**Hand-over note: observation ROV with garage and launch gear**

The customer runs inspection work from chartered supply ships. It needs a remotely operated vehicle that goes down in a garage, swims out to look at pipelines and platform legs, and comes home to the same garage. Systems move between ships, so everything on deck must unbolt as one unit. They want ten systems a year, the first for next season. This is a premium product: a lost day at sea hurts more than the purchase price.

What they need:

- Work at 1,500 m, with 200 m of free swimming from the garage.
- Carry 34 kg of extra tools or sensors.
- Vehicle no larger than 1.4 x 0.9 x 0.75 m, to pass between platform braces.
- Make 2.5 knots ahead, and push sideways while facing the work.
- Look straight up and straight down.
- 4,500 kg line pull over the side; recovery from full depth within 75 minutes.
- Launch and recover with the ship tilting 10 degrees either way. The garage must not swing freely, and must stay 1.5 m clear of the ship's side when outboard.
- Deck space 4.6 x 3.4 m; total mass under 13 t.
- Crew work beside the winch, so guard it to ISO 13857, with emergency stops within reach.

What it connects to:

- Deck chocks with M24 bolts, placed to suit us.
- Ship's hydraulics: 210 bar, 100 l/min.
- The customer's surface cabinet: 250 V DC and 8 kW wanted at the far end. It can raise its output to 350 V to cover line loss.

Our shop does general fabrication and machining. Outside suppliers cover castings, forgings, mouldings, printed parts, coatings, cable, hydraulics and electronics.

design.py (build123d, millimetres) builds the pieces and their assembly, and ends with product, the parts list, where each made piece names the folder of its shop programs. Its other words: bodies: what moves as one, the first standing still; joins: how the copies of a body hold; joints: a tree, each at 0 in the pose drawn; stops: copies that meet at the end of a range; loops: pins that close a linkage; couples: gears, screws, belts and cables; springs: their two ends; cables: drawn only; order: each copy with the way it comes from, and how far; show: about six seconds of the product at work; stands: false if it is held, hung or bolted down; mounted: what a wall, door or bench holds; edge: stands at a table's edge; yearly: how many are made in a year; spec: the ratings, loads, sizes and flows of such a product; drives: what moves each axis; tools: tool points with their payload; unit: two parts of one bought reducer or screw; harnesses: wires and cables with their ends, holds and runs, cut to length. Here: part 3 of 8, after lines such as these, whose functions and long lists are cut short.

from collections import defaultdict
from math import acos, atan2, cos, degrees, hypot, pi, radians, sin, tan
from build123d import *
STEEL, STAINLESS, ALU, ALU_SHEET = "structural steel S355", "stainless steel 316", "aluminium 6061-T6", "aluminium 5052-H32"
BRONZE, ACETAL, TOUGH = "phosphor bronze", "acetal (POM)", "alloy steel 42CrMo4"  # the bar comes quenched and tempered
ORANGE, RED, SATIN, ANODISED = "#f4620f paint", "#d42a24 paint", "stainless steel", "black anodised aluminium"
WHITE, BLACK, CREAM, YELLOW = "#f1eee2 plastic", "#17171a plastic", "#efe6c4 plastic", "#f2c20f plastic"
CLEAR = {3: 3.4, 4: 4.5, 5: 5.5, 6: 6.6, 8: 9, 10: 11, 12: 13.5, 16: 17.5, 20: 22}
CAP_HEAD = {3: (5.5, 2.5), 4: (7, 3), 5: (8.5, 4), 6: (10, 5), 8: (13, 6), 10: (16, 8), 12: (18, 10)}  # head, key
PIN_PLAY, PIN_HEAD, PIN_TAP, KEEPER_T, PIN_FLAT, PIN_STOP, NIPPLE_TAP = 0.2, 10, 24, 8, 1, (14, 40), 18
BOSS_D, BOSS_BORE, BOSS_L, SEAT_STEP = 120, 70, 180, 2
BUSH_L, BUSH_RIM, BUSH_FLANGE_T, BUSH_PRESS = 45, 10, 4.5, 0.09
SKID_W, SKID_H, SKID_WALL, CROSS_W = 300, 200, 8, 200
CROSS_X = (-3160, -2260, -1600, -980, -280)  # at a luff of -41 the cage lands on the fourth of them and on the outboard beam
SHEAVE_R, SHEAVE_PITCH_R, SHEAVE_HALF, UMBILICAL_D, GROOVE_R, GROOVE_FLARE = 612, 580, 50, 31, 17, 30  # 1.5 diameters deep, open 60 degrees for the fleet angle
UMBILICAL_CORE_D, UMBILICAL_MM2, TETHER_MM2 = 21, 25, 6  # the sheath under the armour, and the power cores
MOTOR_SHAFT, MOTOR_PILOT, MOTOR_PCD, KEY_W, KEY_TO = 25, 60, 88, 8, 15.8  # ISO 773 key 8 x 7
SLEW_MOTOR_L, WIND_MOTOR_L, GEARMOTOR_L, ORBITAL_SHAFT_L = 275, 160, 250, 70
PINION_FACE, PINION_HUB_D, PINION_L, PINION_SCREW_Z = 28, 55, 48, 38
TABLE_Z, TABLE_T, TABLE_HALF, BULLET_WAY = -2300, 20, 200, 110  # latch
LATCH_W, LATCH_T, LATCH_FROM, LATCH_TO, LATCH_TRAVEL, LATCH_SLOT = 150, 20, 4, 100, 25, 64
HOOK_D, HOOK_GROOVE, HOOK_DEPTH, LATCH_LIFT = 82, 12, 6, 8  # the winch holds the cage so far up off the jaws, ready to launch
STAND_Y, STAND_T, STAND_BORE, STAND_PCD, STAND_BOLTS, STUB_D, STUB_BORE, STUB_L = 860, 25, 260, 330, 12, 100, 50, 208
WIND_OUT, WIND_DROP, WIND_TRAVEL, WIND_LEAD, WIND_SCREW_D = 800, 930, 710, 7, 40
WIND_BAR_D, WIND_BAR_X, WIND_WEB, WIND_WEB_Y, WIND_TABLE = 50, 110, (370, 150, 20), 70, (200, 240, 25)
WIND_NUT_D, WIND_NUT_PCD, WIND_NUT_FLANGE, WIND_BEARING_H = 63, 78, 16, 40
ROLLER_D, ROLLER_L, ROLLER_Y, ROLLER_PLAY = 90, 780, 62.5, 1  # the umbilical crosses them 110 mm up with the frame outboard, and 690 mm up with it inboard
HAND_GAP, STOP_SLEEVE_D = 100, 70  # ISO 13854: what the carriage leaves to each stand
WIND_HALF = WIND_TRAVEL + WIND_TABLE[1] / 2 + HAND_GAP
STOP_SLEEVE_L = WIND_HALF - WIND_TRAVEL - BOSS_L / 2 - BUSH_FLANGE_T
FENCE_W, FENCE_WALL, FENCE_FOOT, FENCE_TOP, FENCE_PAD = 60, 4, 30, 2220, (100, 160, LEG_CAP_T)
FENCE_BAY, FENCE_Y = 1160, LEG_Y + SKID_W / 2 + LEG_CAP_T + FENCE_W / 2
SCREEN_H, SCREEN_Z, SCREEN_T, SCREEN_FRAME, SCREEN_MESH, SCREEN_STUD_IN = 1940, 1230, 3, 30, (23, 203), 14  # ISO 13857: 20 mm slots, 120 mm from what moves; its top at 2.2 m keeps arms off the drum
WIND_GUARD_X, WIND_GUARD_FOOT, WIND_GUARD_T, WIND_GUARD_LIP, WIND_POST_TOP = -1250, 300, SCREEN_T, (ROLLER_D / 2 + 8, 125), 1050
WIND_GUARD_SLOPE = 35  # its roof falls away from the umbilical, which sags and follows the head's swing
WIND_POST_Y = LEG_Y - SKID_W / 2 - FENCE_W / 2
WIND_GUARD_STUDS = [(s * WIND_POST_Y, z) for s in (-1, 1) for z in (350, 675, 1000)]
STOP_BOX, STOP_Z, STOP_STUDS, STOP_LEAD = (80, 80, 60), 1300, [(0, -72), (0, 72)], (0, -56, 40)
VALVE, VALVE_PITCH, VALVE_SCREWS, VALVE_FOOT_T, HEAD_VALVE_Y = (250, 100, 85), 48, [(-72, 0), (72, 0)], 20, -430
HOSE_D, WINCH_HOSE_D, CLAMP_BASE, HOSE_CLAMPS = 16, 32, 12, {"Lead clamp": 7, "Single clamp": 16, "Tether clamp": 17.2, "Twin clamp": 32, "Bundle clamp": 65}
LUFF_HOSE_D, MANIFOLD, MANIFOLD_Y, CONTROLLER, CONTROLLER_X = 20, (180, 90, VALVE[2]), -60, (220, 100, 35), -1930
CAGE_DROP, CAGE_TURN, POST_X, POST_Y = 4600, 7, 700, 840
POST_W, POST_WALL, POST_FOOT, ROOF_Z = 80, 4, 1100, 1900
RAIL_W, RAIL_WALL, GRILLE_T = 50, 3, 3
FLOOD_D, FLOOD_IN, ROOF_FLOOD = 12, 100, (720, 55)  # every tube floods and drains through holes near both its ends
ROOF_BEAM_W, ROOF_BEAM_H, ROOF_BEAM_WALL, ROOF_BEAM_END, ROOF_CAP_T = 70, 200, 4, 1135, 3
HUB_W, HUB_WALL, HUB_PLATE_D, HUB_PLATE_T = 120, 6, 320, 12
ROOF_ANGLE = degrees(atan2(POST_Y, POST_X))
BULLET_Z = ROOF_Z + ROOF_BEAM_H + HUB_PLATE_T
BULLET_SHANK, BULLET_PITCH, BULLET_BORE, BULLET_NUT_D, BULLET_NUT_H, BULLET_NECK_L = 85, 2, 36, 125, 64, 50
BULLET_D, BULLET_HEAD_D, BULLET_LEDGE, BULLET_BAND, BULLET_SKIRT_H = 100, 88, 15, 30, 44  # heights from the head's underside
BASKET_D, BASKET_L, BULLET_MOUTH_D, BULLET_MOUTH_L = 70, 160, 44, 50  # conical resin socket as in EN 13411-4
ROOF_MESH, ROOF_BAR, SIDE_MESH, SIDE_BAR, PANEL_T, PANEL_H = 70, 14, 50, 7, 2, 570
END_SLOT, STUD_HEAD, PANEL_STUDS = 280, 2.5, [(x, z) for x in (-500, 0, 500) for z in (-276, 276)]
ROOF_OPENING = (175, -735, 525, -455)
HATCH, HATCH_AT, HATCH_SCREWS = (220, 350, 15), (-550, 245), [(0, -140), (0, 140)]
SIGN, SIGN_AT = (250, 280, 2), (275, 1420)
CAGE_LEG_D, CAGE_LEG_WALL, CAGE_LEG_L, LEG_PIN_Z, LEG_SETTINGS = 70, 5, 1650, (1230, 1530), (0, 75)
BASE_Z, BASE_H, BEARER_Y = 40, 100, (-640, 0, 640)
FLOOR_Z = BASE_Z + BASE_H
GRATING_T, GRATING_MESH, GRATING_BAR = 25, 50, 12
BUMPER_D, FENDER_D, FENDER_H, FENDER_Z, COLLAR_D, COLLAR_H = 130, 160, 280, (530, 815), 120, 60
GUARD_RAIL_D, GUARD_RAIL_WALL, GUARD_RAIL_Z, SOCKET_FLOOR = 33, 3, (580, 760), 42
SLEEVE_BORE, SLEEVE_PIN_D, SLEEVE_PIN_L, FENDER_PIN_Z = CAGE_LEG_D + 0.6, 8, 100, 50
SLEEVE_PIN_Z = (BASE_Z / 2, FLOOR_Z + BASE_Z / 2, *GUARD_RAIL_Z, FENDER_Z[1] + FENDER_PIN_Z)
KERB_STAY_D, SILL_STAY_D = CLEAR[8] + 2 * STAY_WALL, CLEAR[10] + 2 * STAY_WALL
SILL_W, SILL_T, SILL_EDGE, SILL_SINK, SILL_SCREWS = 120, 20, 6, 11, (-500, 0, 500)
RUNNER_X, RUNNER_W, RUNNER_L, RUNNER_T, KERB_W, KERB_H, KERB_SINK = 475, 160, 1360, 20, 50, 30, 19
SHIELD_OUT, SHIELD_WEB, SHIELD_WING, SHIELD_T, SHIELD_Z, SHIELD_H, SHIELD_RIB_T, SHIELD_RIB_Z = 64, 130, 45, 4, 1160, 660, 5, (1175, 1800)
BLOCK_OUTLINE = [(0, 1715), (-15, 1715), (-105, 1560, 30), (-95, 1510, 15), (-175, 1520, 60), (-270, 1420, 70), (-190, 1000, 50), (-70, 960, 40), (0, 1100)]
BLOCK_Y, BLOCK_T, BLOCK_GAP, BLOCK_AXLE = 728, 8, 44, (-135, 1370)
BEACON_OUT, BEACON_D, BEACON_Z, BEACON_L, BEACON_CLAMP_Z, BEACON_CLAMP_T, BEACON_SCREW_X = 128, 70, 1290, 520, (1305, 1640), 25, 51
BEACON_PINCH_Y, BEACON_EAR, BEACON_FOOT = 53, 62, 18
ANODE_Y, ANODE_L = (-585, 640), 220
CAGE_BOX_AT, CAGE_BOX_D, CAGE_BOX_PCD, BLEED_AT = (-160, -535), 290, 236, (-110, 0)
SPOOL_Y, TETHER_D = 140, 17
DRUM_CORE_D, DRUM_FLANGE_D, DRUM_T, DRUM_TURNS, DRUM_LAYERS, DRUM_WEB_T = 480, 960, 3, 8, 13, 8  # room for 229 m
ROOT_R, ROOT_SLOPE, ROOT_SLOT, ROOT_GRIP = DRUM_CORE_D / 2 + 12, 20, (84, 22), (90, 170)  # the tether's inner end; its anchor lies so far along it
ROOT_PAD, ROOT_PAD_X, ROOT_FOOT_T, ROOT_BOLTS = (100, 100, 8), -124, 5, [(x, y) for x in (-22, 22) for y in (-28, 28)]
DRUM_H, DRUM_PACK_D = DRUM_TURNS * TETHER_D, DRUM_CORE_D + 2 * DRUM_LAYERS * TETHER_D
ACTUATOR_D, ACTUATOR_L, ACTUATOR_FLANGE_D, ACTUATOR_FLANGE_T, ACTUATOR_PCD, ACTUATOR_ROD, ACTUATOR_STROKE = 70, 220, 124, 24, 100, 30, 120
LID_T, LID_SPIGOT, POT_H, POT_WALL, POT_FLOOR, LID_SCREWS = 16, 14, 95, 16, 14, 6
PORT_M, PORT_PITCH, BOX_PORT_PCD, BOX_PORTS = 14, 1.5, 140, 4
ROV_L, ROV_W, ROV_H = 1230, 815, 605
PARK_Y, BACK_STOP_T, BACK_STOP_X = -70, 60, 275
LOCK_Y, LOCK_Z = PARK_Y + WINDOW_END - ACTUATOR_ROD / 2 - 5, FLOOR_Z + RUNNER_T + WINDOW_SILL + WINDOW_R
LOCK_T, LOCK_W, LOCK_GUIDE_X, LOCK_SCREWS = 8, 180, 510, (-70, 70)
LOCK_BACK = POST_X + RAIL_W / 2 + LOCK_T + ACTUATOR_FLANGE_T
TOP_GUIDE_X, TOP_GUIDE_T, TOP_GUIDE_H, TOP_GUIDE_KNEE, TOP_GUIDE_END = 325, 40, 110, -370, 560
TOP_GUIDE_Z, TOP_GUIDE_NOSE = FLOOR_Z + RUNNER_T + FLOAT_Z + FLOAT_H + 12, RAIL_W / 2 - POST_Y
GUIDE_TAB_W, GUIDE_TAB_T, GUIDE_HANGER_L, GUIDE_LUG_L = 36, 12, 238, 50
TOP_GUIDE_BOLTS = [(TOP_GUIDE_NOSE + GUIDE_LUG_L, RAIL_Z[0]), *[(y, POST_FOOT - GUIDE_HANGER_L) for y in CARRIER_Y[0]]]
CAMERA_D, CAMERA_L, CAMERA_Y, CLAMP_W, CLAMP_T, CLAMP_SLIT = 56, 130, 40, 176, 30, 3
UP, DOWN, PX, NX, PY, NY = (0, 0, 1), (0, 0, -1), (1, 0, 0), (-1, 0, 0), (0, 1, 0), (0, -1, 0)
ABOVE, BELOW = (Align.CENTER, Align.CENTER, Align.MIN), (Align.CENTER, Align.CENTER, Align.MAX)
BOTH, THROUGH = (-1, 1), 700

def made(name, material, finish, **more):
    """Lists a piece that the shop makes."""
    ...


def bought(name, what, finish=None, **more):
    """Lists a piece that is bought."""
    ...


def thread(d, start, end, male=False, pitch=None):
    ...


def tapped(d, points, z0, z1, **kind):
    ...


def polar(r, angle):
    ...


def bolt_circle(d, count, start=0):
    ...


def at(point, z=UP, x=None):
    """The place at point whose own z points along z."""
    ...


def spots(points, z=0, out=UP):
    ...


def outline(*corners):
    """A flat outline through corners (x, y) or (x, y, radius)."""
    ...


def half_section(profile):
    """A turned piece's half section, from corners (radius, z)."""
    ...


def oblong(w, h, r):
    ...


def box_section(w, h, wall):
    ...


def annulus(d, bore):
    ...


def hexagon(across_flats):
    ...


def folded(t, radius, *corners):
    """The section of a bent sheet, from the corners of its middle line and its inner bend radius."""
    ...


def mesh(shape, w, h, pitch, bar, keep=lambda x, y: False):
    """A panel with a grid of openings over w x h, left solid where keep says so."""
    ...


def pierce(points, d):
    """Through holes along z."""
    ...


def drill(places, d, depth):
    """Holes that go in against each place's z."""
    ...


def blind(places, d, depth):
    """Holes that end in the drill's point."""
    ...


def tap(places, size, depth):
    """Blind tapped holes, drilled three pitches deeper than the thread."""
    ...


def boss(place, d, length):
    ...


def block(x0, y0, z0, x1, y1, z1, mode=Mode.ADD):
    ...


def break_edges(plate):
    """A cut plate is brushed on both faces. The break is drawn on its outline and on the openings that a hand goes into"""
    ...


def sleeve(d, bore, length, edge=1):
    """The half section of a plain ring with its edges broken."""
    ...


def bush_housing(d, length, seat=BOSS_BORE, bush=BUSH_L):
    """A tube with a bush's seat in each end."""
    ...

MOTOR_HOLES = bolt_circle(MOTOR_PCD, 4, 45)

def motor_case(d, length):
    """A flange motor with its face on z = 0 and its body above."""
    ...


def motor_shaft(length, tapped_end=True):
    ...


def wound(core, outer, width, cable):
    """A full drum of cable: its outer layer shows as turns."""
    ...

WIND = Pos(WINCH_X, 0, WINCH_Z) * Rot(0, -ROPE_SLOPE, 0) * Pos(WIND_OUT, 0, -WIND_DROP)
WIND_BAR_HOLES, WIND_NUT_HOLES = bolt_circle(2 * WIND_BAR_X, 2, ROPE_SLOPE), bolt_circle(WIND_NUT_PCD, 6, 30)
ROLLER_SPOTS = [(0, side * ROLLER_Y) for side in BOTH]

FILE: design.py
@made("Traverse stand", STEEL, ORANGE)
def make_traverse_stand():
    """It straddles a cross member."""
    x, seat, half = CROSS_X[2] - WIND.position.X, SKID_H - WIND.position.Z, CROSS_W / 2 + 0.5
    foot = seat - SKID_H + 30
    with BuildPart() as stand:
        extrude(outline((x - half - 45, foot), (x - half, foot), (x - half, seat), (x + half, seat), (x + half, foot), (x + half + 45, foot), (150, 110, 50), (-30, 130, 60), (-160, -20, 60)), STAND_T)
        Hole((MOTOR_PILOT + 0.3) / 2)
        pierce(MOTOR_HOLES, CLEAR[8])
        pierce(WIND_BAR_HOLES, CLEAR[16])
    return stand.part


@made("Traverse bar", STAINLESS, SATIN)
def make_traverse_bar():
    with BuildPart() as bar:
        Cylinder(WIND_BAR_D / 2, 2 * WIND_HALF, align=ABOVE)
        tap([at((0, 0, 0), DOWN), at((0, 0, 2 * WIND_HALF))], 16, 30)
    return bar.part


@made("Stop sleeve", STAINLESS, SATIN)
def make_stop_sleeve():
    """It lies against a stand, and stops the carriage a hand's room short of it."""
    with BuildPart() as part:
        revolve(half_section(sleeve(STOP_SLEEVE_D, WIND_BAR_D + 0.2, STOP_SLEEVE_L)))
        drill([at((STOP_SLEEVE_D / 2, 0, STOP_SLEEVE_L / 2), PX)], 8, STOP_SLEEVE_D / 2)
    return part.part


@made("Carriage web", STEEL, ORANGE)
def make_carriage_web():
    with BuildPart() as web:
        extrude(oblong(*WIND_WEB[:2], 60), WIND_WEB[2])
        pierce([(side * WIND_BAR_X, 0) for side in BOTH], BOSS_D + 0.3)
        Hole((WIND_NUT_D + 1) / 2)
        pierce(WIND_NUT_HOLES, 8)
    return web.part


@made("Carriage table", STEEL, ORANGE)
def make_carriage_table():
    with BuildPart() as table:
        extrude(oblong(*WIND_TABLE[:2], 15), WIND_TABLE[2])
        pierce(ROLLER_SPOTS, WIND_BAR_D + 0.3)
    return table.part


ROLLER_POST_L = WIND_TABLE[2] + ROLLER_L + 2 * BUSH_FLANGE_T + ROLLER_PLAY


@made("Roller post", STAINLESS, SATIN)
def make_roller_post():
    """The roller's bushes run on its bare skin. It is welded into the carriage with 309LMo filler."""
    with BuildPart() as post:
        Cylinder(WIND_BAR_D / 2, ROLLER_POST_L, align=ABOVE)
        tap([at((0, 0, ROLLER_POST_L))], 12, PIN_TAP)
    return post.part


@made("Roller", STEEL, "zinc steel")
def make_roller():
    """Of steel like its post, so that warmth and wet leave its end play alone; it runs on two bronze bushes."""
    return bush_housing(ROLLER_D, ROLLER_L)


@made("Roller bridge", STAINLESS, SATIN)
def make_roller_bridge():
    """It ties the posts together and shuts the umbilical in between the rollers."""
    with BuildPart() as bridge:
        with BuildSketch():
            SlotCenterToCenter(2 * ROLLER_Y, WIND_BAR_D + 20, rotation=90)
        extrude(amount=KEEPER_T)
        pierce(ROLLER_SPOTS, CLEAR[12])
    return bridge.part


WIND_SCREW_NAME = "stainless lead screw Tr 40 x 7 with machined ends, coupling and flanged bronze nut"
WIND_FACE = WIND_HALF + STAND_T
WIND_SCREW_END = WIND_FACE + WIND_BEARING_H - 0.5


@bought("Lead screw", WIND_SCREW_NAME, SATIN, material=STAINLESS, grams=16300, threads=tapped(12, [(0, 0)], WIND_SCREW_END, WIND_SCREW_END - PIN_TAP))
def make_lead_screw():
    r, j, start = WIND_SCREW_D / 2, MOTOR_SHAFT / 2, 2 - WIND_HALF
    with BuildPart() as screw:
        revolve(half_section([(0, start + 45), (j, start + 45), (j, start), (PINION_HUB_D / 2, start), (PINION_HUB_D / 2, start + 70), (r, start + 70), (r, WIND_FACE - 4), (j, WIND_FACE - 4), (j, WIND_SCREW_END), (0, WIND_SCREW_END)]))
        block(0, -KEY_W / 2, start, KEY_TO, KEY_W / 2, start + 45, Mode.SUBTRACT)
        drill([at((0, 0, WIND_SCREW_END))], 12, PIN_TAP)
    return screw.part


@bought("Lead nut", WIND_SCREW_NAME, "bronze", grams=1700)
def make_lead_nut():
    with BuildPart() as nut:
        Cylinder(47.5, WIND_NUT_FLANGE, align=ABOVE)
        Cylinder(WIND_NUT_D / 2, 57, align=BELOW)
        Hole(WIND_SCREW_D / 2 + 0.1)
        pierce(WIND_NUT_HOLES, CLEAR[8])
    return nut.part


WIND_BEARING_NAME = "flanged double-row thrust bearing unit with stainless rings, bore 25, sealed"


@bought("Traverse bearing", WIND_BEARING_NAME, "#3b3d40 paint", grams=2300, threads=tapped(8, MOTOR_HOLES, 0, 18))
def make_traverse_bearing():
    with BuildPart() as unit:
        revolve(half_section([(22.55, -4), (MOTOR_PILOT / 2, -4), (MOTOR_PILOT / 2, 0), (55, 0), (55, WIND_BEARING_H, 5), (22.55, WIND_BEARING_H), (22.55, 28), (28.05, 20), (22.55, 12)]))
        drill(spots(MOTOR_HOLES, 0, DOWN), 8, 18)
    return unit.part


@bought("Traverse bearing ring", WIND_BEARING_NAME, SATIN, material="stainless steel 420", grams=400)
def make_traverse_bearing_ring():
    with BuildPart() as ring:
        revolve(half_section([(MOTOR_SHAFT / 2, -4), (22.5, -4), (22.5, 12), (28, 20), (22.5, 28), (22.5, WIND_BEARING_H), (MOTOR_SHAFT / 2, WIND_BEARING_H)]))
    return ring.part


WIND_MOTOR_NAME = "hydraulic orbital motor 100 cm3, relieved at 50 N m, with multiturn encoder"
SCREW_ENCODER = (0, -43, WIND_MOTOR_L + 20)  # M12 socket
WIND_PORTS = [(-64, 0, z) for z in (90, 130)]


@bought("Traverse motor", WIND_MOTOR_NAME, "#3b3d40 paint", grams=6500, threads=tapped(8, MOTOR_HOLES, 0, 18))
def make_traverse_motor():
    with BuildPart() as motor:
        motor_case(98, WIND_MOTOR_L)
        boss(at((0, 0, WIND_MOTOR_L)), 58, 40)
        boss(at(SCREW_ENCODER, PY), 12, 20)
        for port in WIND_PORTS:
            boss(at(port, PX), 24, 20)
    return motor.part


@bought("Traverse motor shaft", WIND_MOTOR_NAME, "steel", grams=400)
def make_traverse_motor_shaft():
    return motor_shaft(ORBITAL_SHAFT_L, False)


# ---- Fence and stop buttons

def fence_post(length):
    with BuildPart() as post:
        extrude(box_section(FENCE_W, FENCE_W, FENCE_WALL), length)
    return post.part


@made("Fence post", STEEL, ORANGE)
def make_fence_post():
    return fence_post(FENCE_TOP - FENCE_FOOT)


@made("Rear post", STEEL, ORANGE)
def make_rear_post():
    with BuildPart() as post:
        add(fence_post(FENCE_TOP - SKID_H))
        drill([at((FENCE_W / 2, 0, 15), PX)], FLOOD_D, FENCE_W)  # drain
    return post.part


@made("Guard post", STEEL, ORANGE)
def make_guard_post():
    return fence_post(WIND_POST_TOP - FENCE_FOOT)


@made("Post pad", STEEL, ORANGE)
def make_post_pad():
    with BuildPart() as pad:
        extrude(oblong(*FENCE_PAD[:2], 10), FENCE_PAD[2])
    return pad.part


def screen_studs(bay, side):
    return [(side * (bay / 2 - SCREEN_STUD_IN), k * (SCREEN_H / 2 - 150)) for k in BOTH]


def screen(bay):
    w, h = bay - 4 - 2 * SCREEN_FRAME, SCREEN_H - 2 * SCREEN_FRAME
    with BuildPart() as panel:
        extrude(mesh(oblong(bay - 4, SCREEN_H, 3), w, h, SCREEN_MESH, SCREEN_T), SCREEN_T, dir=UP)
        with BuildSketch(Plane.XY.offset(SCREEN_T)):
            Rectangle(w + 2 * SCREEN_T, h + 2 * SCREEN_T)
            Rectangle(w, h, mode=Mode.SUBTRACT)
        extrude(amount=SCREEN_FRAME - SCREEN_T)
        pierce(screen_studs(bay, -1) + screen_studs(bay, 1), 8)
    return panel.part


SCREEN_NAME = "machine guard panel, welded mesh 20 x 200 x 3 in a 30 x 3 angle frame, galvanised"


@bought("Side screen", f"{SCREEN_NAME}, {FENCE_BAY - 4} x {SCREEN_H}", "zinc steel", grams=14500)
def make_side_screen():
    return screen(FENCE_BAY)


@bought("Rear screen", f"{SCREEN_NAME}, {FENCE_Y - 4:.0f} x {SCREEN_H}", "zinc steel", grams=17000)
def make_rear_screen():
    return screen(FENCE_Y)


GUARD_FACE, GUARD_LIP = WIND_GUARD_X + STUD_HEAD + WIND_GUARD_T / 2, (WIND * Pos(WIND_GUARD_LIP[0], 0, WIND_GUARD_LIP[1])).position
WIND_GUARD_FOLD = (WIND_GUARD_T, 2 * WIND_GUARD_T, (GUARD_FACE, WIND_GUARD_FOOT), (GUARD_FACE, GUARD_LIP.Z + (GUARD_FACE - GUARD_LIP.X) * tan(radians(WIND_GUARD_SLOPE))), (GUARD_LIP.X, GUARD_LIP.Z))
WIND_GUARD_W = 2 * WIND_POST_Y + FENCE_W


@made("Wind guard", ALU_SHEET, ORANGE)
def make_wind_guard():
    """It walls the level wind off from the landing place, and roofs it up to the rollers, under the umbilical. Its section lies in xy, with y the height."""
    with BuildPart() as guard:
        extrude(folded(*WIND_GUARD_FOLD), WIND_GUARD_W / 2, both=True)
        drill([at((GUARD_FACE + WIND_GUARD_T / 2, z, y), PX) for y, z in WIND_GUARD_STUDS], 8, WIND_GUARD_T)
    return guard.part


@bought("Stop button", "emergency stop station, latching mushroom head, two break contacts 24 V 4 A, IP66, with moulded lead", RED, grams=450)
def make_stop_button():
    with BuildPart() as station:
        extrude(oblong(40, 2 * STOP_STUDS[1][1] + 24, 6), SCREEN_T)
        extrude(oblong(*STOP_BOX[:2], 8), STOP_BOX[2])
        revolve(Pos(0, 0, STOP_BOX[2]) * half_section([(0, 0), (14, 0), (14, 18), (25, 18), (25, 32, 10), (0, 32)]))
        boss(at(STOP_LEAD, PY), 18, 20)
        pierce(STOP_STUDS, 8)
    return station.part


# ---- Valves and hose clamps

VALVE_PORTS = [[(VALVE_PITCH * (k - 2), s * 28, VALVE[2] + 16) for s in BOTH] for k in range(5)]  # G 3/8; G 3/4 on the middle section and the feeds
VALVE_FEEDS = [(-VALVE[0] / 2 - 16, s * 25, 55) for s in BOTH]
VALVE_SOCKETS = [(s * (VALVE[0] / 2 + 14), 0, 18) for s in BOTH]  # M12, bus in and out


@made("Valve foot", STEEL, ORANGE)
def make_valve_foot():
    with BuildPart() as foot:
        extrude(oblong(VALVE[0] + 10, VALVE[1] + 10, 8), VALVE_FOOT_T)
        pierce(VALVE_SCREWS, 10)
    return foot.part


@bought("Valve block", "proportional hydraulic valve block, five sections, 210 bar, 100 l/min, 24 V with CAN bus", "#3a3236 paint", grams=17000)
def make_valve_block():
    with BuildPart() as valves:
        Box(*VALVE, align=ABOVE)
        for pair in VALVE_PORTS:
            boss(at((pair[0][0], -VALVE[1] / 2 - 30, 40), PY), 34, VALVE[1] + 60)
            for port in pair:
                extrude(at(port, DOWN) * hexagon(22 if port[0] else 32), 17)
        for port in VALVE_FEEDS:
            extrude(at(port, PX) * hexagon(32), 17)
        boss(at(VALVE_SOCKETS[0], PX), 12, 2 * VALVE_SOCKETS[1][0])
        pierce(VALVE_SCREWS, CLEAR[10])
    return valves.part


MANIFOLD_INLETS = [(x, -MANIFOLD[1] / 2 - 16, z) for x, z in ((-55, 22), (-55, 62))]
MANIFOLD_OUTLETS = {s: [(s * (MANIFOLD[0] / 2 + 16), -22, z) for _, _, z in MANIFOLD_INLETS] for s in BOTH}
CONTROLLER_SOCKETS = [(x, y, CONTROLLER[2] + 14) for x, y in ((-45, 0), (-15, 0), (15, 0), (45, 0), (45, -32), (-45, 32))]  # M12


@bought("Ram manifold", "twin tee manifold, 250 bar, two inlets G 1/2 with two outlets G 3/8 each", "zinc steel", grams=9500)
def make_ram_manifold():
    """Both rams hang on one valve section through it, so that they share one pressure."""
    with BuildPart() as manifold:
        Box(*MANIFOLD, align=ABOVE)
        for inward, mouths in ((PY, MANIFOLD_INLETS), (PX, MANIFOLD_OUTLETS[-1]), (NX, MANIFOLD_OUTLETS[1])):
            for port in mouths:
                extrude(at(port, inward) * hexagon(24), 17)
        pierce(VALVE_SCREWS, CLEAR[10])
    return manifold.part


@bought("Deck controller", "mobile machine controller 24 V, IP67, with safety relay; two encoder inputs, two stop inputs and CAN bus on M12 sockets", "#3b3d40 paint", grams=1200)
def make_deck_controller():
    with BuildPart() as unit:
        extrude(oblong(*CONTROLLER[:2], 8), CONTROLLER[2])
        for mouth in CONTROLLER_SOCKETS:
            boss(at(mouth, DOWN), 12, 15)
        pierce(VALVE_SCREWS, CLEAR[10])
    return unit.part


def hose_clamp(bore):
    with BuildPart() as clamp:
        extrude(oblong(30, bore + 36, 3), 4)
        extrude(Plane.YZ * Pos(0, (bore + 2 * CLAMP_BASE) / 2) * oblong(bore + 24, bore + 2 * CLAMP_BASE, 3), 13, both=True)
        drill([at((15, 0, CLAMP_BASE + bore / 2), PX)], bore, 30)
    return clamp.part


@bought("Lead clamp", "weld-on cable clamp, 7 mm", SATIN, material=STAINLESS, grams=70)
def make_lead_clamp():
    return hose_clamp(HOSE_CLAMPS["Lead clamp"])


LEG_CLIP_EYE = CAGE_LEG_D / 2 + 8


@bought("Leg clip", "band clip for 70 mm tube, with an eye for 7 mm cable", SATIN, material=STAINLESS, grams=45)
def make_leg_clip():
    with BuildPart() as clip:
        Cylinder(CAGE_LEG_D / 2 + 1, 16)
        with Locations((LEG_CLIP_EYE, 0)):
            Cylinder(7.5, 16)
            Hole(HOSE_CLAMPS["Lead clamp"] / 2)
        Hole(CAGE_LEG_D / 2)
    return clip.part


@bought("Single clamp", "weld-on hose clamp DIN 3015, 16 mm", SATIN, material=STAINLESS, grams=110)
def make_single_clamp():
    return hose_clamp(HOSE_CLAMPS["Single clamp"])


@bought("Tether clamp", "weld-on cable clamp DIN 3015, 17.2 mm", SATIN, material=STAINLESS, grams=110)
def make_tether_clamp():
    return hose_clamp(HOSE_CLAMPS["Tether clamp"])


@bought("Twin clamp", "weld-on hose clamp DIN 3015, 32 mm", SATIN, material=STAINLESS, grams=170)
def make_twin_clamp():
    return hose_clamp(HOSE_CLAMPS["Twin clamp"])


@bought("Bundle clamp", "weld-on hose clamp DIN 3015, 65 mm", SATIN, material=STAINLESS, grams=330)
def make_bundle_clamp():
    return hose_clamp(HOSE_CLAMPS["Bundle clamp"])


# ---- Cage frame

LONG_RAIL_L, END_RAIL_L, CROSS_RAIL_L = 2 * POST_Y - POST_W, 2 * POST_X - POST_W, 2 * POST_X - RAIL_W


@made("Cage post", STAINLESS, SATIN)
def make_cage_post():
    with BuildPart() as post:
        extrude(box_section(POST_W, POST_W, POST_WALL), ROOF_Z - POST_FOOT)
        drill([at((0, 0, z - POST_FOOT), out) * Pos(0, 0, POST_W / 2) for z, out in zip(LEG_PIN_Z, (PY, PX))], CLEAR[12], POST_W)
    return post.part


def rail_tube(height, length):
    """A level box tube that floods from below and vents above."""
    extrude(box_section(RAIL_W, height, RAIL_WALL), length)
    drill([at((0, height / 2, z), PY) for z in (FLOOD_IN, length - FLOOD_IN)], FLOOD_D, height)


@made("Long rail", STAINLESS, SATIN)
def make_long_rail():
    with BuildPart() as rail:
        rail_tube(RAIL_W, LONG_RAIL_L)
    return rail.part

@made("End rail", STAINLESS, SATIN)
def make_end_rail():
    with BuildPart() as rail:
        rail_tube(RAIL_W, END_RAIL_L)
    return rail.part


@made("Cross rail", STAINLESS, SATIN)
def make_cross_rail():
    with BuildPart() as rail:
        rail_tube(RAIL_W, CROSS_RAIL_L)
    return rail.part


ROOF_MITRE = ROOF_ANGLE - 45
ROOF_BEAM_ROOT = HUB_W / 2 / cos(radians(ROOF_MITRE))


@made("Roof beam", STAINLESS, SATIN)
def make_roof_beam():
    with BuildPart() as beam:
        extrude(box_section(ROOF_BEAM_W, ROOF_BEAM_H, ROOF_BEAM_WALL), ROOF_BEAM_END)
        split(bisect_by=Plane(origin=(0, 0, ROOF_BEAM_ROOT), z_dir=(-tan(radians(ROOF_MITRE)), 0, 1)), keep=Keep.TOP)
        drill([at((ROOF_BEAM_W / 2, s * ROOF_FLOOD[1], ROOF_FLOOD[0]), PX) for s in BOTH], 2 * FLOOD_D, ROOF_BEAM_W)
    return beam.part


@made("Roof beam cap", STAINLESS, SATIN)
def make_roof_beam_cap():
    with BuildPart() as cap:
        extrude(oblong(ROOF_BEAM_W - ROOF_BEAM_WALL, ROOF_BEAM_H - ROOF_BEAM_WALL, 6), ROOF_CAP_T)
        pierce([(0, side * 80) for side in BOTH], 14)  # the frame floods freely
    return cap.part


@made("Lift hub", STAINLESS, SATIN)
def make_lift_hub():
    with BuildPart() as hub:
        extrude(box_section(HUB_W, HUB_W, HUB_WALL), ROOF_BEAM_H)
        drill([at((HUB_W / 2, 0, z), PX) for z in (25, ROOF_BEAM_H - 25)], FLOOD_D, HUB_W)  # it floods through two roof beams
    return hub.part


@made("Hub plate", STAINLESS, SATIN)
def make_hub_plate():
    with BuildPart() as plate:
        extrude(annulus(HUB_PLATE_D, BULLET_SHANK + 1), HUB_PLATE_T)
    return plate.part


BULLET_GRIP = ROOF_BEAM_H + 2 * HUB_PLATE_T
BULLET_END, BULLET_RELIEF = -BULLET_GRIP - BULLET_NUT_H - 6, 8 - BULLET_GRIP
BULLET_CATCH = CAGE_DROP + TABLE_Z + LATCH_T + LATCH_LIFT - BULLET_Z
BULLET_TIP, BOOT_END = BULLET_CATCH + 110, (0, -50, BULLET_END - 40)


@made("Bullet", STAINLESS, SATIN, threads=[thread(BULLET_SHANK, (0, 0, BULLET_END), (0, 0, BULLET_RELIEF), True, BULLET_PITCH)])
def make_bullet():
    """The umbilical's armour is broomed out and potted in the cone at its foot, where the load wedges it tight. The latch takes it under the head."""
    s, b, r, neck, head = BULLET_SHANK / 2, BULLET_BORE / 2, BULLET_D / 2, LATCH_SLOT / 2 - 2, BULLET_HEAD_D / 2
    with BuildPart() as bullet:
        revolve(half_section([(b, BULLET_END + BASKET_L), (BASKET_D / 2, BULLET_END), (s - 2, BULLET_END), (s, BULLET_END + 2), (s, BULLET_RELIEF), (s - 2, BULLET_RELIEF), (s - 2, BULLET_RELIEF + 6), (s, BULLET_RELIEF + 6), (s, 0), (r, 0),
                              (r, BULLET_CATCH - BULLET_NECK_L), (neck, BULLET_CATCH - BULLET_NECK_L), (neck, BULLET_CATCH), (head, BULLET_CATCH),
                              (head, BULLET_CATCH + BULLET_LEDGE), (head - 2, BULLET_CATCH + BULLET_LEDGE), (head - 2, BULLET_CATCH + BULLET_SKIRT_H + 6), (25, BULLET_TIP),
                              (BULLET_MOUTH_D / 2, BULLET_TIP), (b, BULLET_TIP - BULLET_MOUTH_L, SHEAVE_PITCH_R)]))
    return bullet.part


@made("Bullet skirt", STAINLESS, SATIN)
def make_bullet_skirt():
    """It hangs below the bullet's head, and hooks over both jaws of the latch. Its weld is dressed flush with the cone"""
    r, b = BULLET_D / 2, BULLET_HEAD_D / 2 + 0.1
    with BuildPart() as skirt:
        revolve(half_section([(b + 1, -HOOK_DEPTH), (r - 1, -HOOK_DEPTH), (r, 1 - HOOK_DEPTH), (r, BULLET_BAND), (b, BULLET_SKIRT_H), (b - 2, BULLET_SKIRT_H), (b - 2, BULLET_LEDGE), (b, BULLET_LEDGE), (b, 1 - HOOK_DEPTH)]))
    return skirt.part


@bought("Umbilical termination", "resin termination kit for 31 mm armoured cable, with its angled boot", BLACK, grams=1600)
def make_umbilical_termination():
    """The cone of resin and broomed wires, and the cable above it."""
    r, mouth, throat = UMBILICAL_D / 2, BASKET_D / 2 - 0.05, BULLET_END + BASKET_L
    with BuildPart() as plug:
        revolve(half_section([(0, BOOT_END[2] - 16), (22, BOOT_END[2] - 16), (mouth, BULLET_END), (BULLET_BORE / 2 - 0.05, throat), (r, throat), (r, BULLET_TIP), (0, BULLET_TIP)]))
        boss(at(BOOT_END, PY), UMBILICAL_CORE_D + 7, -BOOT_END[1])
    return plug.part


@made("Bullet nut", BRONZE, "bronze", threads=[thread(BULLET_SHANK, (0, 0, 0), (0, 0, BULLET_NUT_H), False, BULLET_PITCH)])
def make_bullet_nut():
    with BuildPart() as nut:
        revolve(half_section(sleeve(BULLET_NUT_D, BULLET_SHANK, BULLET_NUT_H)))
        blind(spots(bolt_circle((BULLET_NUT_D + BULLET_SHANK) / 2, 2), BULLET_NUT_H), 8, 10)  # for a pin spanner
        drill([at((0, BULLET_NUT_D / 2, BULLET_NUT_H / 2), PY)], 10, BULLET_NUT_D / 2)
    return nut.part


def lid_holes(d):
    return bolt_circle(d - POT_WALL, LID_SCREWS)


CAGE_BOX_FEET = bolt_circle(CAGE_BOX_PCD, LID_SCREWS, 180 / LID_SCREWS)


@made("Roof grille", STAINLESS, SATIN)
def make_roof_grille():
    x0, y0, x1, y1 = ROOF_OPENING
    w, h, reach = 2 * POST_X + 20, 2 * POST_Y + 20, ROOF_MESH / 2
    screws = [(HATCH_AT[0] + x, HATCH_AT[1] + y) for x, y in HATCH_SCREWS]
    lands = [((0, 0), HUB_PLATE_D / 2 + 55), (CAGE_BOX_AT, CAGE_BOX_D / 2 + 40), *((screw, 52) for screw in screws)]
    solid = lambda x, y: any(hypot(x - u, y - v) < r for (u, v), r in lands) or (x0 - reach < x < x1 + reach and y0 - reach < y < y1 + reach) or (abs(x) > POST_X - 90 and abs(y) > POST_Y - 90)
    with BuildPart() as grille:
        with BuildSketch(mode=Mode.PRIVATE) as sheet:
            Rectangle(w, h)
            with GridLocations(2 * POST_X, 2 * POST_Y, 2, 2):
                Rectangle(POST_W + 16, POST_W + 16, mode=Mode.SUBTRACT)
            Circle(HUB_PLATE_D / 2 + 8, mode=Mode.SUBTRACT)
            with Locations(((x0 + x1) / 2, (y0 + y1) / 2)):
                Rectangle(x1 - x0 - ROOF_BAR, y1 - y0 - ROOF_BAR, mode=Mode.SUBTRACT)
            with Locations(*screws):
                Circle(CLEAR[8] / 2, mode=Mode.SUBTRACT)
            with Locations(CAGE_BOX_AT):
                Circle(BOX_PORT_PCD / 2 + 35, mode=Mode.SUBTRACT)
                with Locations(*CAGE_BOX_FEET):
                    Circle(CLEAR[6] / 2, mode=Mode.SUBTRACT)
                with Locations(*lid_holes(CAGE_BOX_D)):
                    Circle(CAP_HEAD[6][0] / 2 + 2, mode=Mode.SUBTRACT)
        extrude(mesh(sheet.sketch, w - 80, h - 80, (ROOF_MESH, ROOF_MESH), ROOF_BAR, solid), GRILLE_T, dir=UP)
    return grille.part


@made("Side grille", STAINLESS, SATIN)
def make_side_grille():
    with BuildPart() as grille:
        extrude(mesh(oblong(LONG_RAIL_L - 230, PANEL_H, 5), LONG_RAIL_L - 270, PANEL_H - 60, (SIDE_MESH, SIDE_MESH), SIDE_BAR), PANEL_T, dir=UP)
        pierce(PANEL_STUDS, 8)
    return grille.part


@made("End grille", STAINLESS, SATIN)
def make_end_grille():
    with BuildPart() as grille:
        extrude(mesh(oblong(END_RAIL_L - 160, PANEL_H, 5), END_RAIL_L - 200, PANEL_H - 60, (END_SLOT, SIDE_MESH), 2 * SIDE_BAR), PANEL_T, dir=UP)
        pierce(PANEL_STUDS, 8)
        break_edges(grille)
    return grille.part


@bought("Weld stud", "weld screw M6 x 12 with a 14 mm head, A4", SATIN, material=STAINLESS, grams=5, threads=[thread(6, (0, 0, STUD_HEAD), (0, 0, STUD_HEAD + 12), True)])
def make_weld_stud():
    """Its head keeps the grille off the rail, so that no crevice stays wet."""
    with BuildPart() as stud:
        Cylinder(7, STUD_HEAD, align=ABOVE)
        Cylinder(3, STUD_HEAD + 12, align=ABOVE)
    return stud.part


@made("Sign plate", STAINLESS, "#f3ee9c paint")
def make_sign_plate():
    with BuildPart() as sign:
        extrude(oblong(*SIGN[:2], 10), SIGN[2])
    return sign.part


@made("Roof hatch", "PP", WHITE)
def make_roof_hatch():
    with BuildPart() as hatch:
        extrude(oblong(*HATCH[:2], 20), HATCH[2])
        pierce(HATCH_SCREWS, CLEAR[8])
    return hatch.part


SHIELD_WINDOWS = [(1490, 36), (1385, 76), (1230, 56)]  # height, diameter


SHIELD_SIDE = [(SHIELD_WEB / 2 + dx, SHIELD_OUT + SHIELD_T / 2 + dy) for dx, dy in ((0, 0), polar(SHIELD_WING, -45))]
SHIELD_FOLD = (SHIELD_T, 2 * SHIELD_T, *[(-x, y) for x, y in SHIELD_SIDE[::-1]], *SHIELD_SIDE)


@made("Corner shield", STAINLESS, SATIN)
def make_corner_shield():
    """It stands on the post's diagonal: y points away from the cage."""
    with BuildPart() as shield:
        extrude(folded(*SHIELD_FOLD), SHIELD_H)
        for z, d in SHIELD_WINDOWS:
            drill([at((0, SHIELD_OUT, z - SHIELD_Z), NY)], d, SHIELD_T)
        drill([at((side * BEACON_SCREW_X, SHIELD_OUT, z + BEACON_CLAMP_T / 2 - SHIELD_Z), NY) for z in BEACON_CLAMP_Z for side in BOTH], CLEAR[6], SHIELD_T)
    return shield.part


@made("Shield rib", STAINLESS, SATIN)
def make_shield_rib():
    corner = POST_W / 2 ** 0.5
    with BuildPart() as rib:
        extrude(outline((-54, SHIELD_OUT), (-54, corner - 54), (0, corner, 2 * POST_WALL - 1), (54, corner - 54), (54, SHIELD_OUT)), SHIELD_RIB_T)
    return rib.part


@made("Block cheek", STAINLESS, RED)
def make_block_cheek():
    """Side of a guide-wire block beside the inboard posts."""
    with BuildPart() as cheek:
        extrude(outline(*BLOCK_OUTLINE), BLOCK_T)
        extrude(outline((-200, 1330, 25), (-165, 1090, 30), (-70, 1090, 30), (-50, 1330, 25)), BLOCK_T, mode=Mode.SUBTRACT)
        pierce([BLOCK_AXLE], CLEAR[12])
    return cheek.part


BEACON_BACK = SHIELD_OUT + SHIELD_T - BEACON_OUT


def beacon_clamp_outline():
    right = [(57, BEACON_BACK), (57, BEACON_BACK + BEACON_FOOT), (41, BEACON_BACK + BEACON_FOOT, 4), (41, 44, 18), (16, 44, 4), (16, BEACON_EAR, 3)]
    return outline(*right, *[(-x, *rest) for x, *rest in right[::-1]])


@made("Beacon clamp", ACETAL, WHITE)
def make_beacon_clamp():
    with BuildPart() as clamp:
        extrude(beacon_clamp_outline(), BEACON_CLAMP_T)
        Hole(BEACON_D / 2)
        block(-CLAMP_SLIT / 2, 0, 0, CLAMP_SLIT / 2, BEACON_EAR, BEACON_CLAMP_T, Mode.SUBTRACT)
        drill([at((side * BEACON_SCREW_X, BEACON_BACK, BEACON_CLAMP_T / 2), NY) for side in BOTH], CLEAR[6], BEACON_FOOT)
        drill([at((16, BEACON_PINCH_Y, BEACON_CLAMP_T / 2), PX)], 6, 32)
        drill([at((16, BEACON_PINCH_Y, BEACON_CLAMP_T / 2), PX)], CLEAR[6], 16)
    return clamp.part


BEACON_NAME = "acoustic tracking beacon with its own cell, 70 x 670"


@bought("Beacon", BEACON_NAME, "#f58a14 paint", grams=3800)
def make_beacon():
    with BuildPart() as beacon:
        revolve(half_section([(0, 0), (BEACON_D / 2, 0, 8), (BEACON_D / 2, BEACON_L - 50), (42, BEACON_L - 45), (42, BEACON_L), (0, BEACON_L)]))
    return beacon.part


@bought("Beacon head", BEACON_NAME, "#e8402a plastic", grams=600)
def make_beacon_head():
    with BuildPart() as head:
        revolve(half_section([(0, 0), (44, 0), (44, 60), (38, 66), (38, 150, 30), (0, 150)]))
    return head.part


# ---- Garage

def cross_holes(d, *heights):
    drill([at((d / 2, 0, z), PX) for z in heights], SLEEVE_PIN_D, d)


@made("Cage leg", STAINLESS, SATIN)
def make_cage_leg():
    """It is open at both ends, to flood and drain."""
    with BuildPart() as leg:
        extrude(annulus(CAGE_LEG_D, CAGE_LEG_D - 2 * CAGE_LEG_WALL), CAGE_LEG_L)
        drill([at((0, 0, z + more), out) * Pos(0, 0, CAGE_LEG_D / 2) for z, out in zip(LEG_PIN_Z, (PY, PX)) for more in LEG_SETTINGS], CLEAR[12], CAGE_LEG_D)
        cross_holes(CAGE_LEG_D, *SLEEVE_PIN_Z)
    return leg.part


LEG_PIN_L, LEG_PIN_PLAY, LEG_SPACER_D = 90, 0.5, 22
LEG_SPACER_L = LEG_PIN_L - POST_W - LEG_PIN_PLAY


@made("Leg spacer", STAINLESS, SATIN)
def make_leg_spacer():
    """Under the leg pin's head. It leaves the pin's shoulder proud of the widest post that the tube mill rolls."""
    with BuildPart() as spacer:
        revolve(half_section(sleeve(LEG_SPACER_D, CLEAR[12], LEG_SPACER_L, 0.5)))
    return spacer.part


@bought("Leg pin", "shoulder screw ISO 7379 12 x 90, M10, A4", SATIN, material=STAINLESS, grams=104, threads=[thread(10, (0, 0, -LEG_PIN_L), (0, 0, -LEG_PIN_L - 16), True)])
def make_leg_pin():
    """Its nut tightens on the shoulder, not on the post."""
    with BuildPart() as screw:
        revolve(half_section([(0, -LEG_PIN_L - 16), (5, -LEG_PIN_L - 16), (5, -LEG_PIN_L), (6, -LEG_PIN_L), (6, 0), (9, 0), (9, 9), (0, 9)]))
        extrude(Plane.XY.offset(9) * hexagon(6), -5, mode=Mode.SUBTRACT)
    return screw.part


@bought("Sleeve pin", "slotted pin ISO 8752 8 x 100, stainless", SATIN, material=STAINLESS, grams=24)
def make_sleeve_pin():
    with BuildPart() as part:
        extrude(annulus(SLEEVE_PIN_D, SLEEVE_PIN_D - 3), SLEEVE_PIN_L / 2, both=True)
    return part.part


@made("Leg socket", STAINLESS, SATIN)
def make_leg_socket():
    with BuildPart() as socket:
        extrude(box_section(POST_W, POST_W, (POST_W - CAGE_LEG_D) / 2), BASE_H)
    return socket.part


@made("Base side", STAINLESS, SATIN)
def make_base_side():
    with BuildPart() as rail:
        rail_tube(BASE_H, LONG_RAIL_L)
        drill([at((0, BASE_H / 2, LONG_RAIL_L / 2 + LOCK_Y + y), PY) for y in LOCK_SCREWS], SILL_STAY_D + 0.2, BASE_H)
    return rail.part


@made("Base end", STAINLESS, SATIN)
def make_base_end():
    with BuildPart() as rail:
        rail_tube(BASE_H, END_RAIL_L)
        drill([at((0, BASE_H / 2, END_RAIL_L / 2 + x), PY) for x in SILL_SCREWS], SILL_STAY_D + 0.2, BASE_H)
    return rail.part


@made("Floor bearer", STAINLESS, SATIN)
def make_floor_bearer():
    with BuildPart() as rail:
        rail_tube(RAIL_W, CROSS_RAIL_L)
        drill([at((0, RAIL_W / 2, CROSS_RAIL_L / 2 + side * x), PY) for side in BOTH for x in (RUNNER_X, BACK_STOP_X)], KERB_STAY_D + 0.2, RAIL_W)
    return rail.part


@made("Sill stay", STAINLESS, SATIN)
def make_sill_stay():
    """It takes a screw's pull across the hollow rail."""
    with BuildPart() as tube:
        extrude(annulus(SILL_STAY_D, CLEAR[10]), BASE_H)
    return tube.part


@made("Kerb stay", STAINLESS, SATIN)
def make_kerb_stay():
    with BuildPart() as tube:
        extrude(annulus(KERB_STAY_D, CLEAR[8]), RAIL_W + GRATING_T + RUNNER_T)
    return tube.part


@bought("Floor grating", "moulded GRP grating, 25 deep, 50 mesh, cut to size", "#e8b40e plastic", grams=25000)
def make_floor_grating():
    w, h = CROSS_RAIL_L - 36, LONG_RAIL_L - 30
    with BuildPart() as grating:
        extrude(mesh(oblong(w, h, 2), w - GRATING_BAR, h - GRATING_BAR, (GRATING_MESH, GRATING_MESH), GRATING_BAR), GRATING_T, dir=UP)
    return grating.part


@made("Sill", "HDPE", WHITE)
def make_sill():
    with BuildPart() as sill:
        extrude(oblong(2 * POST_X - BUMPER_D - 10, SILL_W, 15), SILL_T)
        chamfer(sill.edges().group_by(Axis.Z)[-1], SILL_EDGE)
        pierce([(x, 0) for x in SILL_SCREWS], CLEAR[10])
        drill(spots([(x, 0) for x in SILL_SCREWS], SILL_T), 18, SILL_SINK)
    return sill.part


@made("Runner", "rubber EPDM", "black rubber")
def make_runner():
    """The vehicle's side plate stands on it. x lies along it, y points outward"""
    with BuildPart() as runner:
        extrude(Pos(0, (KERB_W - RUNNER_W) / 2) * oblong(RUNNER_L, RUNNER_W, 10), RUNNER_T)
        pierce([(y, 0) for y in BEARER_Y], KERB_STAY_D + 1)
    return runner.part


@made("Kerb", "HDPE", BLACK)
def make_kerb():
    """It guides the vehicle's side plate"""
    end, half = RUNNER_L / 2, KERB_W / 2
    with BuildPart() as kerb:
        extrude(outline((-end - 50, half, 3), (-end + 10, -half, 40), (end - 10, -half, 40), (end + 50, half, 3)), KERB_H)
        pierce([(y, 0) for y in BEARER_Y], CLEAR[8])
        drill(spots([(y, 0) for y in BEARER_Y], KERB_H), 15, KERB_SINK)
    return kerb.part


@made("Top guide", "HDPE", WHITE)
def make_top_guide():
    """x lies along the garage, y is the height in the cage."""
    nose, top = TOP_GUIDE_NOSE + 10, TOP_GUIDE_Z + TOP_GUIDE_H
    with BuildPart() as guide:
        extrude(outline((nose, POST_FOOT, 10), (TOP_GUIDE_KNEE, TOP_GUIDE_Z, 200), (TOP_GUIDE_END, TOP_GUIDE_Z, 30), (TOP_GUIDE_END, top, 10), (TOP_GUIDE_KNEE + 35, top, 90),
                        (nose + 115, POST_FOOT + RAIL_W, 30), (nose, POST_FOOT + RAIL_W, 10)), TOP_GUIDE_T)
        pierce(TOP_GUIDE_BOLTS, CLEAR[10])
    return guide.part


def guide_tab(length):
    """Its bolt is at the origin, and its rail so far along x."""
    half = GUIDE_TAB_W / 2
    with BuildPart() as tab:
        extrude(outline((-half, -half, 10), (length, -half), (length, half), (-half, half, 10)), GUIDE_TAB_T)
        Hole(CLEAR[10] / 2)
    return tab.part


@made("Guide hanger", STAINLESS, SATIN)
def make_guide_hanger():
    return guide_tab(GUIDE_HANGER_L)


@made("Guide lug", STAINLESS, SATIN)
def make_guide_lug():
    return guide_tab(GUIDE_LUG_L)


BACK_STOP_HOLES = [(s * BACK_STOP_X, BEARER_Y[2]) for s in BOTH]


@made("Back stop", "HDPE", BLACK)
def make_back_stop():
    """The tether draws both side plates of the vehicle against its horns"""
    half, face, back = RUNNER_X - KERB_W / 2 - 2, PARK_Y + ROV_L / 2, RUNNER_L / 2
    side = [(half, back, 10), (half, face, 10), (half - 130, face, 10), (half - 230, back - 110, 40)]
    with BuildPart() as stop:
        extrude(outline(*side[::-1], *[(-x, *rest) for x, *rest in side]), BACK_STOP_T)
        pierce(BACK_STOP_HOLES, CLEAR[8])
        drill(spots(BACK_STOP_HOLES, BACK_STOP_T), 20, BACK_STOP_T - KERB_H + KERB_SINK)
    return stop.part


LOCK_ENDS = (LOCK_GUIDE_X, POST_X + RAIL_W / 2 + LOCK_T / 2)
LOCK_FOLD = (LOCK_T, 2 * LOCK_T, (LOCK_ENDS[0], LOCK_Z + 45), *[(x, FLOOR_Z + LOCK_T / 2) for x in LOCK_ENDS], (LOCK_ENDS[1], LOCK_Z + 65))
ACTUATOR_HOLES, ACTUATOR_LEAD = bolt_circle(ACTUATOR_PCD, 4, 45), (ACTUATOR_FLANGE_D / 2 + 20, 0, ACTUATOR_FLANGE_T / 2)


@made("Lock bracket", STAINLESS, SATIN)
def make_lock_bracket():
    """One flange carries the actuator, the other takes the bolt's side load. Its section lies in xy, with y the height in the cage"""
    guide, seat = (at((x + LOCK_T / 2, LOCK_Z, 0), PX) for x in LOCK_ENDS)
    with BuildPart() as bracket:
        extrude(folded(*LOCK_FOLD), LOCK_W / 2, both=True)
        drill([guide], ACTUATOR_ROD + 1, LOCK_T)
        drill([seat], ACTUATOR_D + 1, LOCK_T)
        drill([seat * Pos(x, y) for x, y in ACTUATOR_HOLES], 8, LOCK_T)
        drill([at((POST_X, FLOOR_Z, z), NY) for z in LOCK_SCREWS], CLEAR[10], LOCK_T)
    return bracket.part


ACTUATOR_NAME = "oil-filled linear actuator 250 V 75 W, for a supply of up to 400 V, self-locking, with driver, position sensor and isolated RS-485, stroke 120"
ACTUATOR_FLOOR, ACTUATOR_NUT = 60, 20


def actuator():
    """Its back lies on z = 0, and its rod comes out along z."""
    r, f, g, b, top = ACTUATOR_D / 2, ACTUATOR_FLANGE_D / 2, ACTUATOR_ROD / 2 + 0.05, ACTUATOR_ROD / 2 + 5.05, ACTUATOR_FLOOR + ACTUATOR_NUT + ACTUATOR_STROKE
    with BuildPart() as case:
        revolve(half_section([(0, 0), (f, 0), (f, ACTUATOR_FLANGE_T), (r, ACTUATOR_FLANGE_T), (r, ACTUATOR_L, 4), (g, ACTUATOR_L), (g, top), (b, top), (b, ACTUATOR_FLOOR), (0, ACTUATOR_FLOOR)]))
        boss(at(ACTUATOR_LEAD, NX), 20, 25)
        pierce(ACTUATOR_HOLES, CLEAR[8])
    return case.part


def actuator_rod(out, tip, edge):
    """The rod, so far out, with its end at tip."""
    r, foot = ACTUATOR_ROD / 2, ACTUATOR_FLOOR + out
    revolve(half_section([(0, foot), (r + 5, foot), (r + 5, foot + ACTUATOR_NUT), (r, foot + ACTUATOR_NUT), (r, tip - 2 * edge), (r - edge, tip), (0, tip)]))


LOCK_NAME = f"{ACTUATOR_NAME}, 800 N"


@bought("Lock actuator", LOCK_NAME, ANODISED, grams=2800)
def make_lock_actuator():
    return actuator()


@bought("Lock bolt", LOCK_NAME, SATIN, grams=1400)
def make_lock_bolt():
    """It stands in the aft window of the vehicle's side plate, and holds it back and down. Drawn in, it clears the kerb."""
    with BuildPart() as bolt:
        actuator_rod(ACTUATOR_STROKE, LOCK_BACK - RUNNER_X + KERB_W / 2 - 2 + ACTUATOR_STROKE, 4)
    return bolt.part


@made("Leg bumper", "HDPE", WHITE)
def make_leg_bumper():
    with BuildPart() as bumper:
        revolve(half_section(sleeve(BUMPER_D, SLEEVE_BORE, BASE_Z, 4)))
        cross_holes(BUMPER_D, BASE_Z / 2)
    return bumper.part


@made("Fender", "HDPE", WHITE)
def make_fender():
    with BuildPart() as fender:
        revolve(half_section(sleeve(FENDER_D, SLEEVE_BORE, FENDER_H, 8)))
        cross_holes(FENDER_D, FENDER_PIN_Z)
        drill([at((0, FENDER_D / 2, z - FENDER_Z[0]), PY) for z in GUARD_RAIL_Z], GUARD_RAIL_D + 0.2, FENDER_D / 2 - SOCKET_FLOOR)
    return fender.part


@made("Rail collar", "HDPE", WHITE)
def make_rail_collar():
    with BuildPart() as collar:
        revolve(half_section(sleeve(COLLAR_D, SLEEVE_BORE, COLLAR_H, 4)))
        cross_holes(COLLAR_D, COLLAR_H / 2)
        drill([at((0, -COLLAR_D / 2, COLLAR_H / 2), NY)], GUARD_RAIL_D + 0.2, COLLAR_D / 2 - SOCKET_FLOOR)
    return collar.part


@made("Guard rail", STAINLESS, SATIN)
def make_guard_rail():
    with BuildPart() as rail:
        extrude(annulus(GUARD_RAIL_D, GUARD_RAIL_D - 2 * GUARD_RAIL_WALL), 2 * (POST_Y - SOCKET_FLOOR))
    return rail.part


@bought("Anode", "weld-on sacrificial anode 2 kg on a stainless strap", "#dcdcd6 paint", material=STAINLESS, grams=2200)
def make_anode():
    with BuildPart() as anode:
        extrude(oblong(ANODE_L + 70, 30, 4), 3)
        extrude(Plane.XY.offset(3) * oblong(ANODE_L, 70, 25), 35, taper=12)
    return anode.part


# ---- Tether spooler

@made("Drum flange", STAINLESS, SATIN)
def make_drum_flange():
    with BuildPart() as flange:
        extrude(annulus(DRUM_FLANGE_D, DRUM_CORE_D - 60), DRUM_T)
        pierce(bolt_circle((DRUM_FLANGE_D + DRUM_CORE_D) / 2, 12, 15), 100)
        extrude(Pos(0, ROOT_R) * oblong(*ROOT_SLOT, 10), DRUM_T, mode=Mode.SUBTRACT)
    return flange.part


@made("Drum core", STAINLESS, SATIN)
def make_drum_core():
    with BuildPart() as core:
        extrude(annulus(DRUM_CORE_D, DRUM_CORE_D - 2 * DRUM_T), DRUM_H)
    return core.part


# The tether's inner end rises from the first layer, at a tangent, through a slot in the upper flange
TETHER_ROOT, TETHER_ROOT_L = Pos(0, ROOT_R, DRUM_H) * Rot(0, ROOT_SLOPE - 90, 0), ROOT_GRIP[1] + 5
ROOT_SEAT = Pos(ROOT_PAD_X, ROOT_R, DRUM_H + DRUM_T + ROOT_PAD[2])


@made("Anchor pad", STAINLESS, SATIN)
def make_anchor_pad():
    with BuildPart() as pad:
        extrude(oblong(*ROOT_PAD[:2], 10), ROOT_PAD[2])
        pierce(ROOT_BOLTS, 8)
    return pad.part


@bought("Tether anchor", "stainless resin socket for 17 mm aramid-braided tether, 10 kN, with bolting foot", SATIN, material=STAINLESS, grams=620)
def make_tether_anchor():
    """The tether's braid is potted in it; only the cores and the fibre go on to the plug."""
    axis, length = ROOT_SEAT.inverse() * TETHER_ROOT * Pos(0, 0, ROOT_GRIP[0]), ROOT_GRIP[1] - ROOT_GRIP[0]
    with BuildPart() as anchor:
        extrude(oblong(70, 80, 8), ROOT_FOOT_T)
        block(-28, -5, 0, 28, 5, 34)
        boss(axis, 30, length)
        drill([axis * Pos(0, 0, length)], TETHER_D + 0.1, length)
        pierce(ROOT_BOLTS, CLEAR[8])
    return anchor.part


@bought("Tether store", "tether cable 17 mm x 220 m, 2 x 6 mm2 with 2.5 mm2 earth, fibre, aramid braid and foamed jacket, as wound", YELLOW, grams=63800)
def make_tether_store():
    """290 g/m, of which 130 are copper: 57 g/m in sea water, so the vehicle bears 6 kg of it at full reach. Ten dead turns then stay on the drum."""
    with BuildPart() as store:
        add(wound(DRUM_CORE_D, DRUM_PACK_D, DRUM_H, TETHER_D))
        boss(TETHER_ROOT * Pos(0, 0, -2 * TETHER_D), TETHER_D, TETHER_ROOT_L + 2 * TETHER_D)
    return store.part
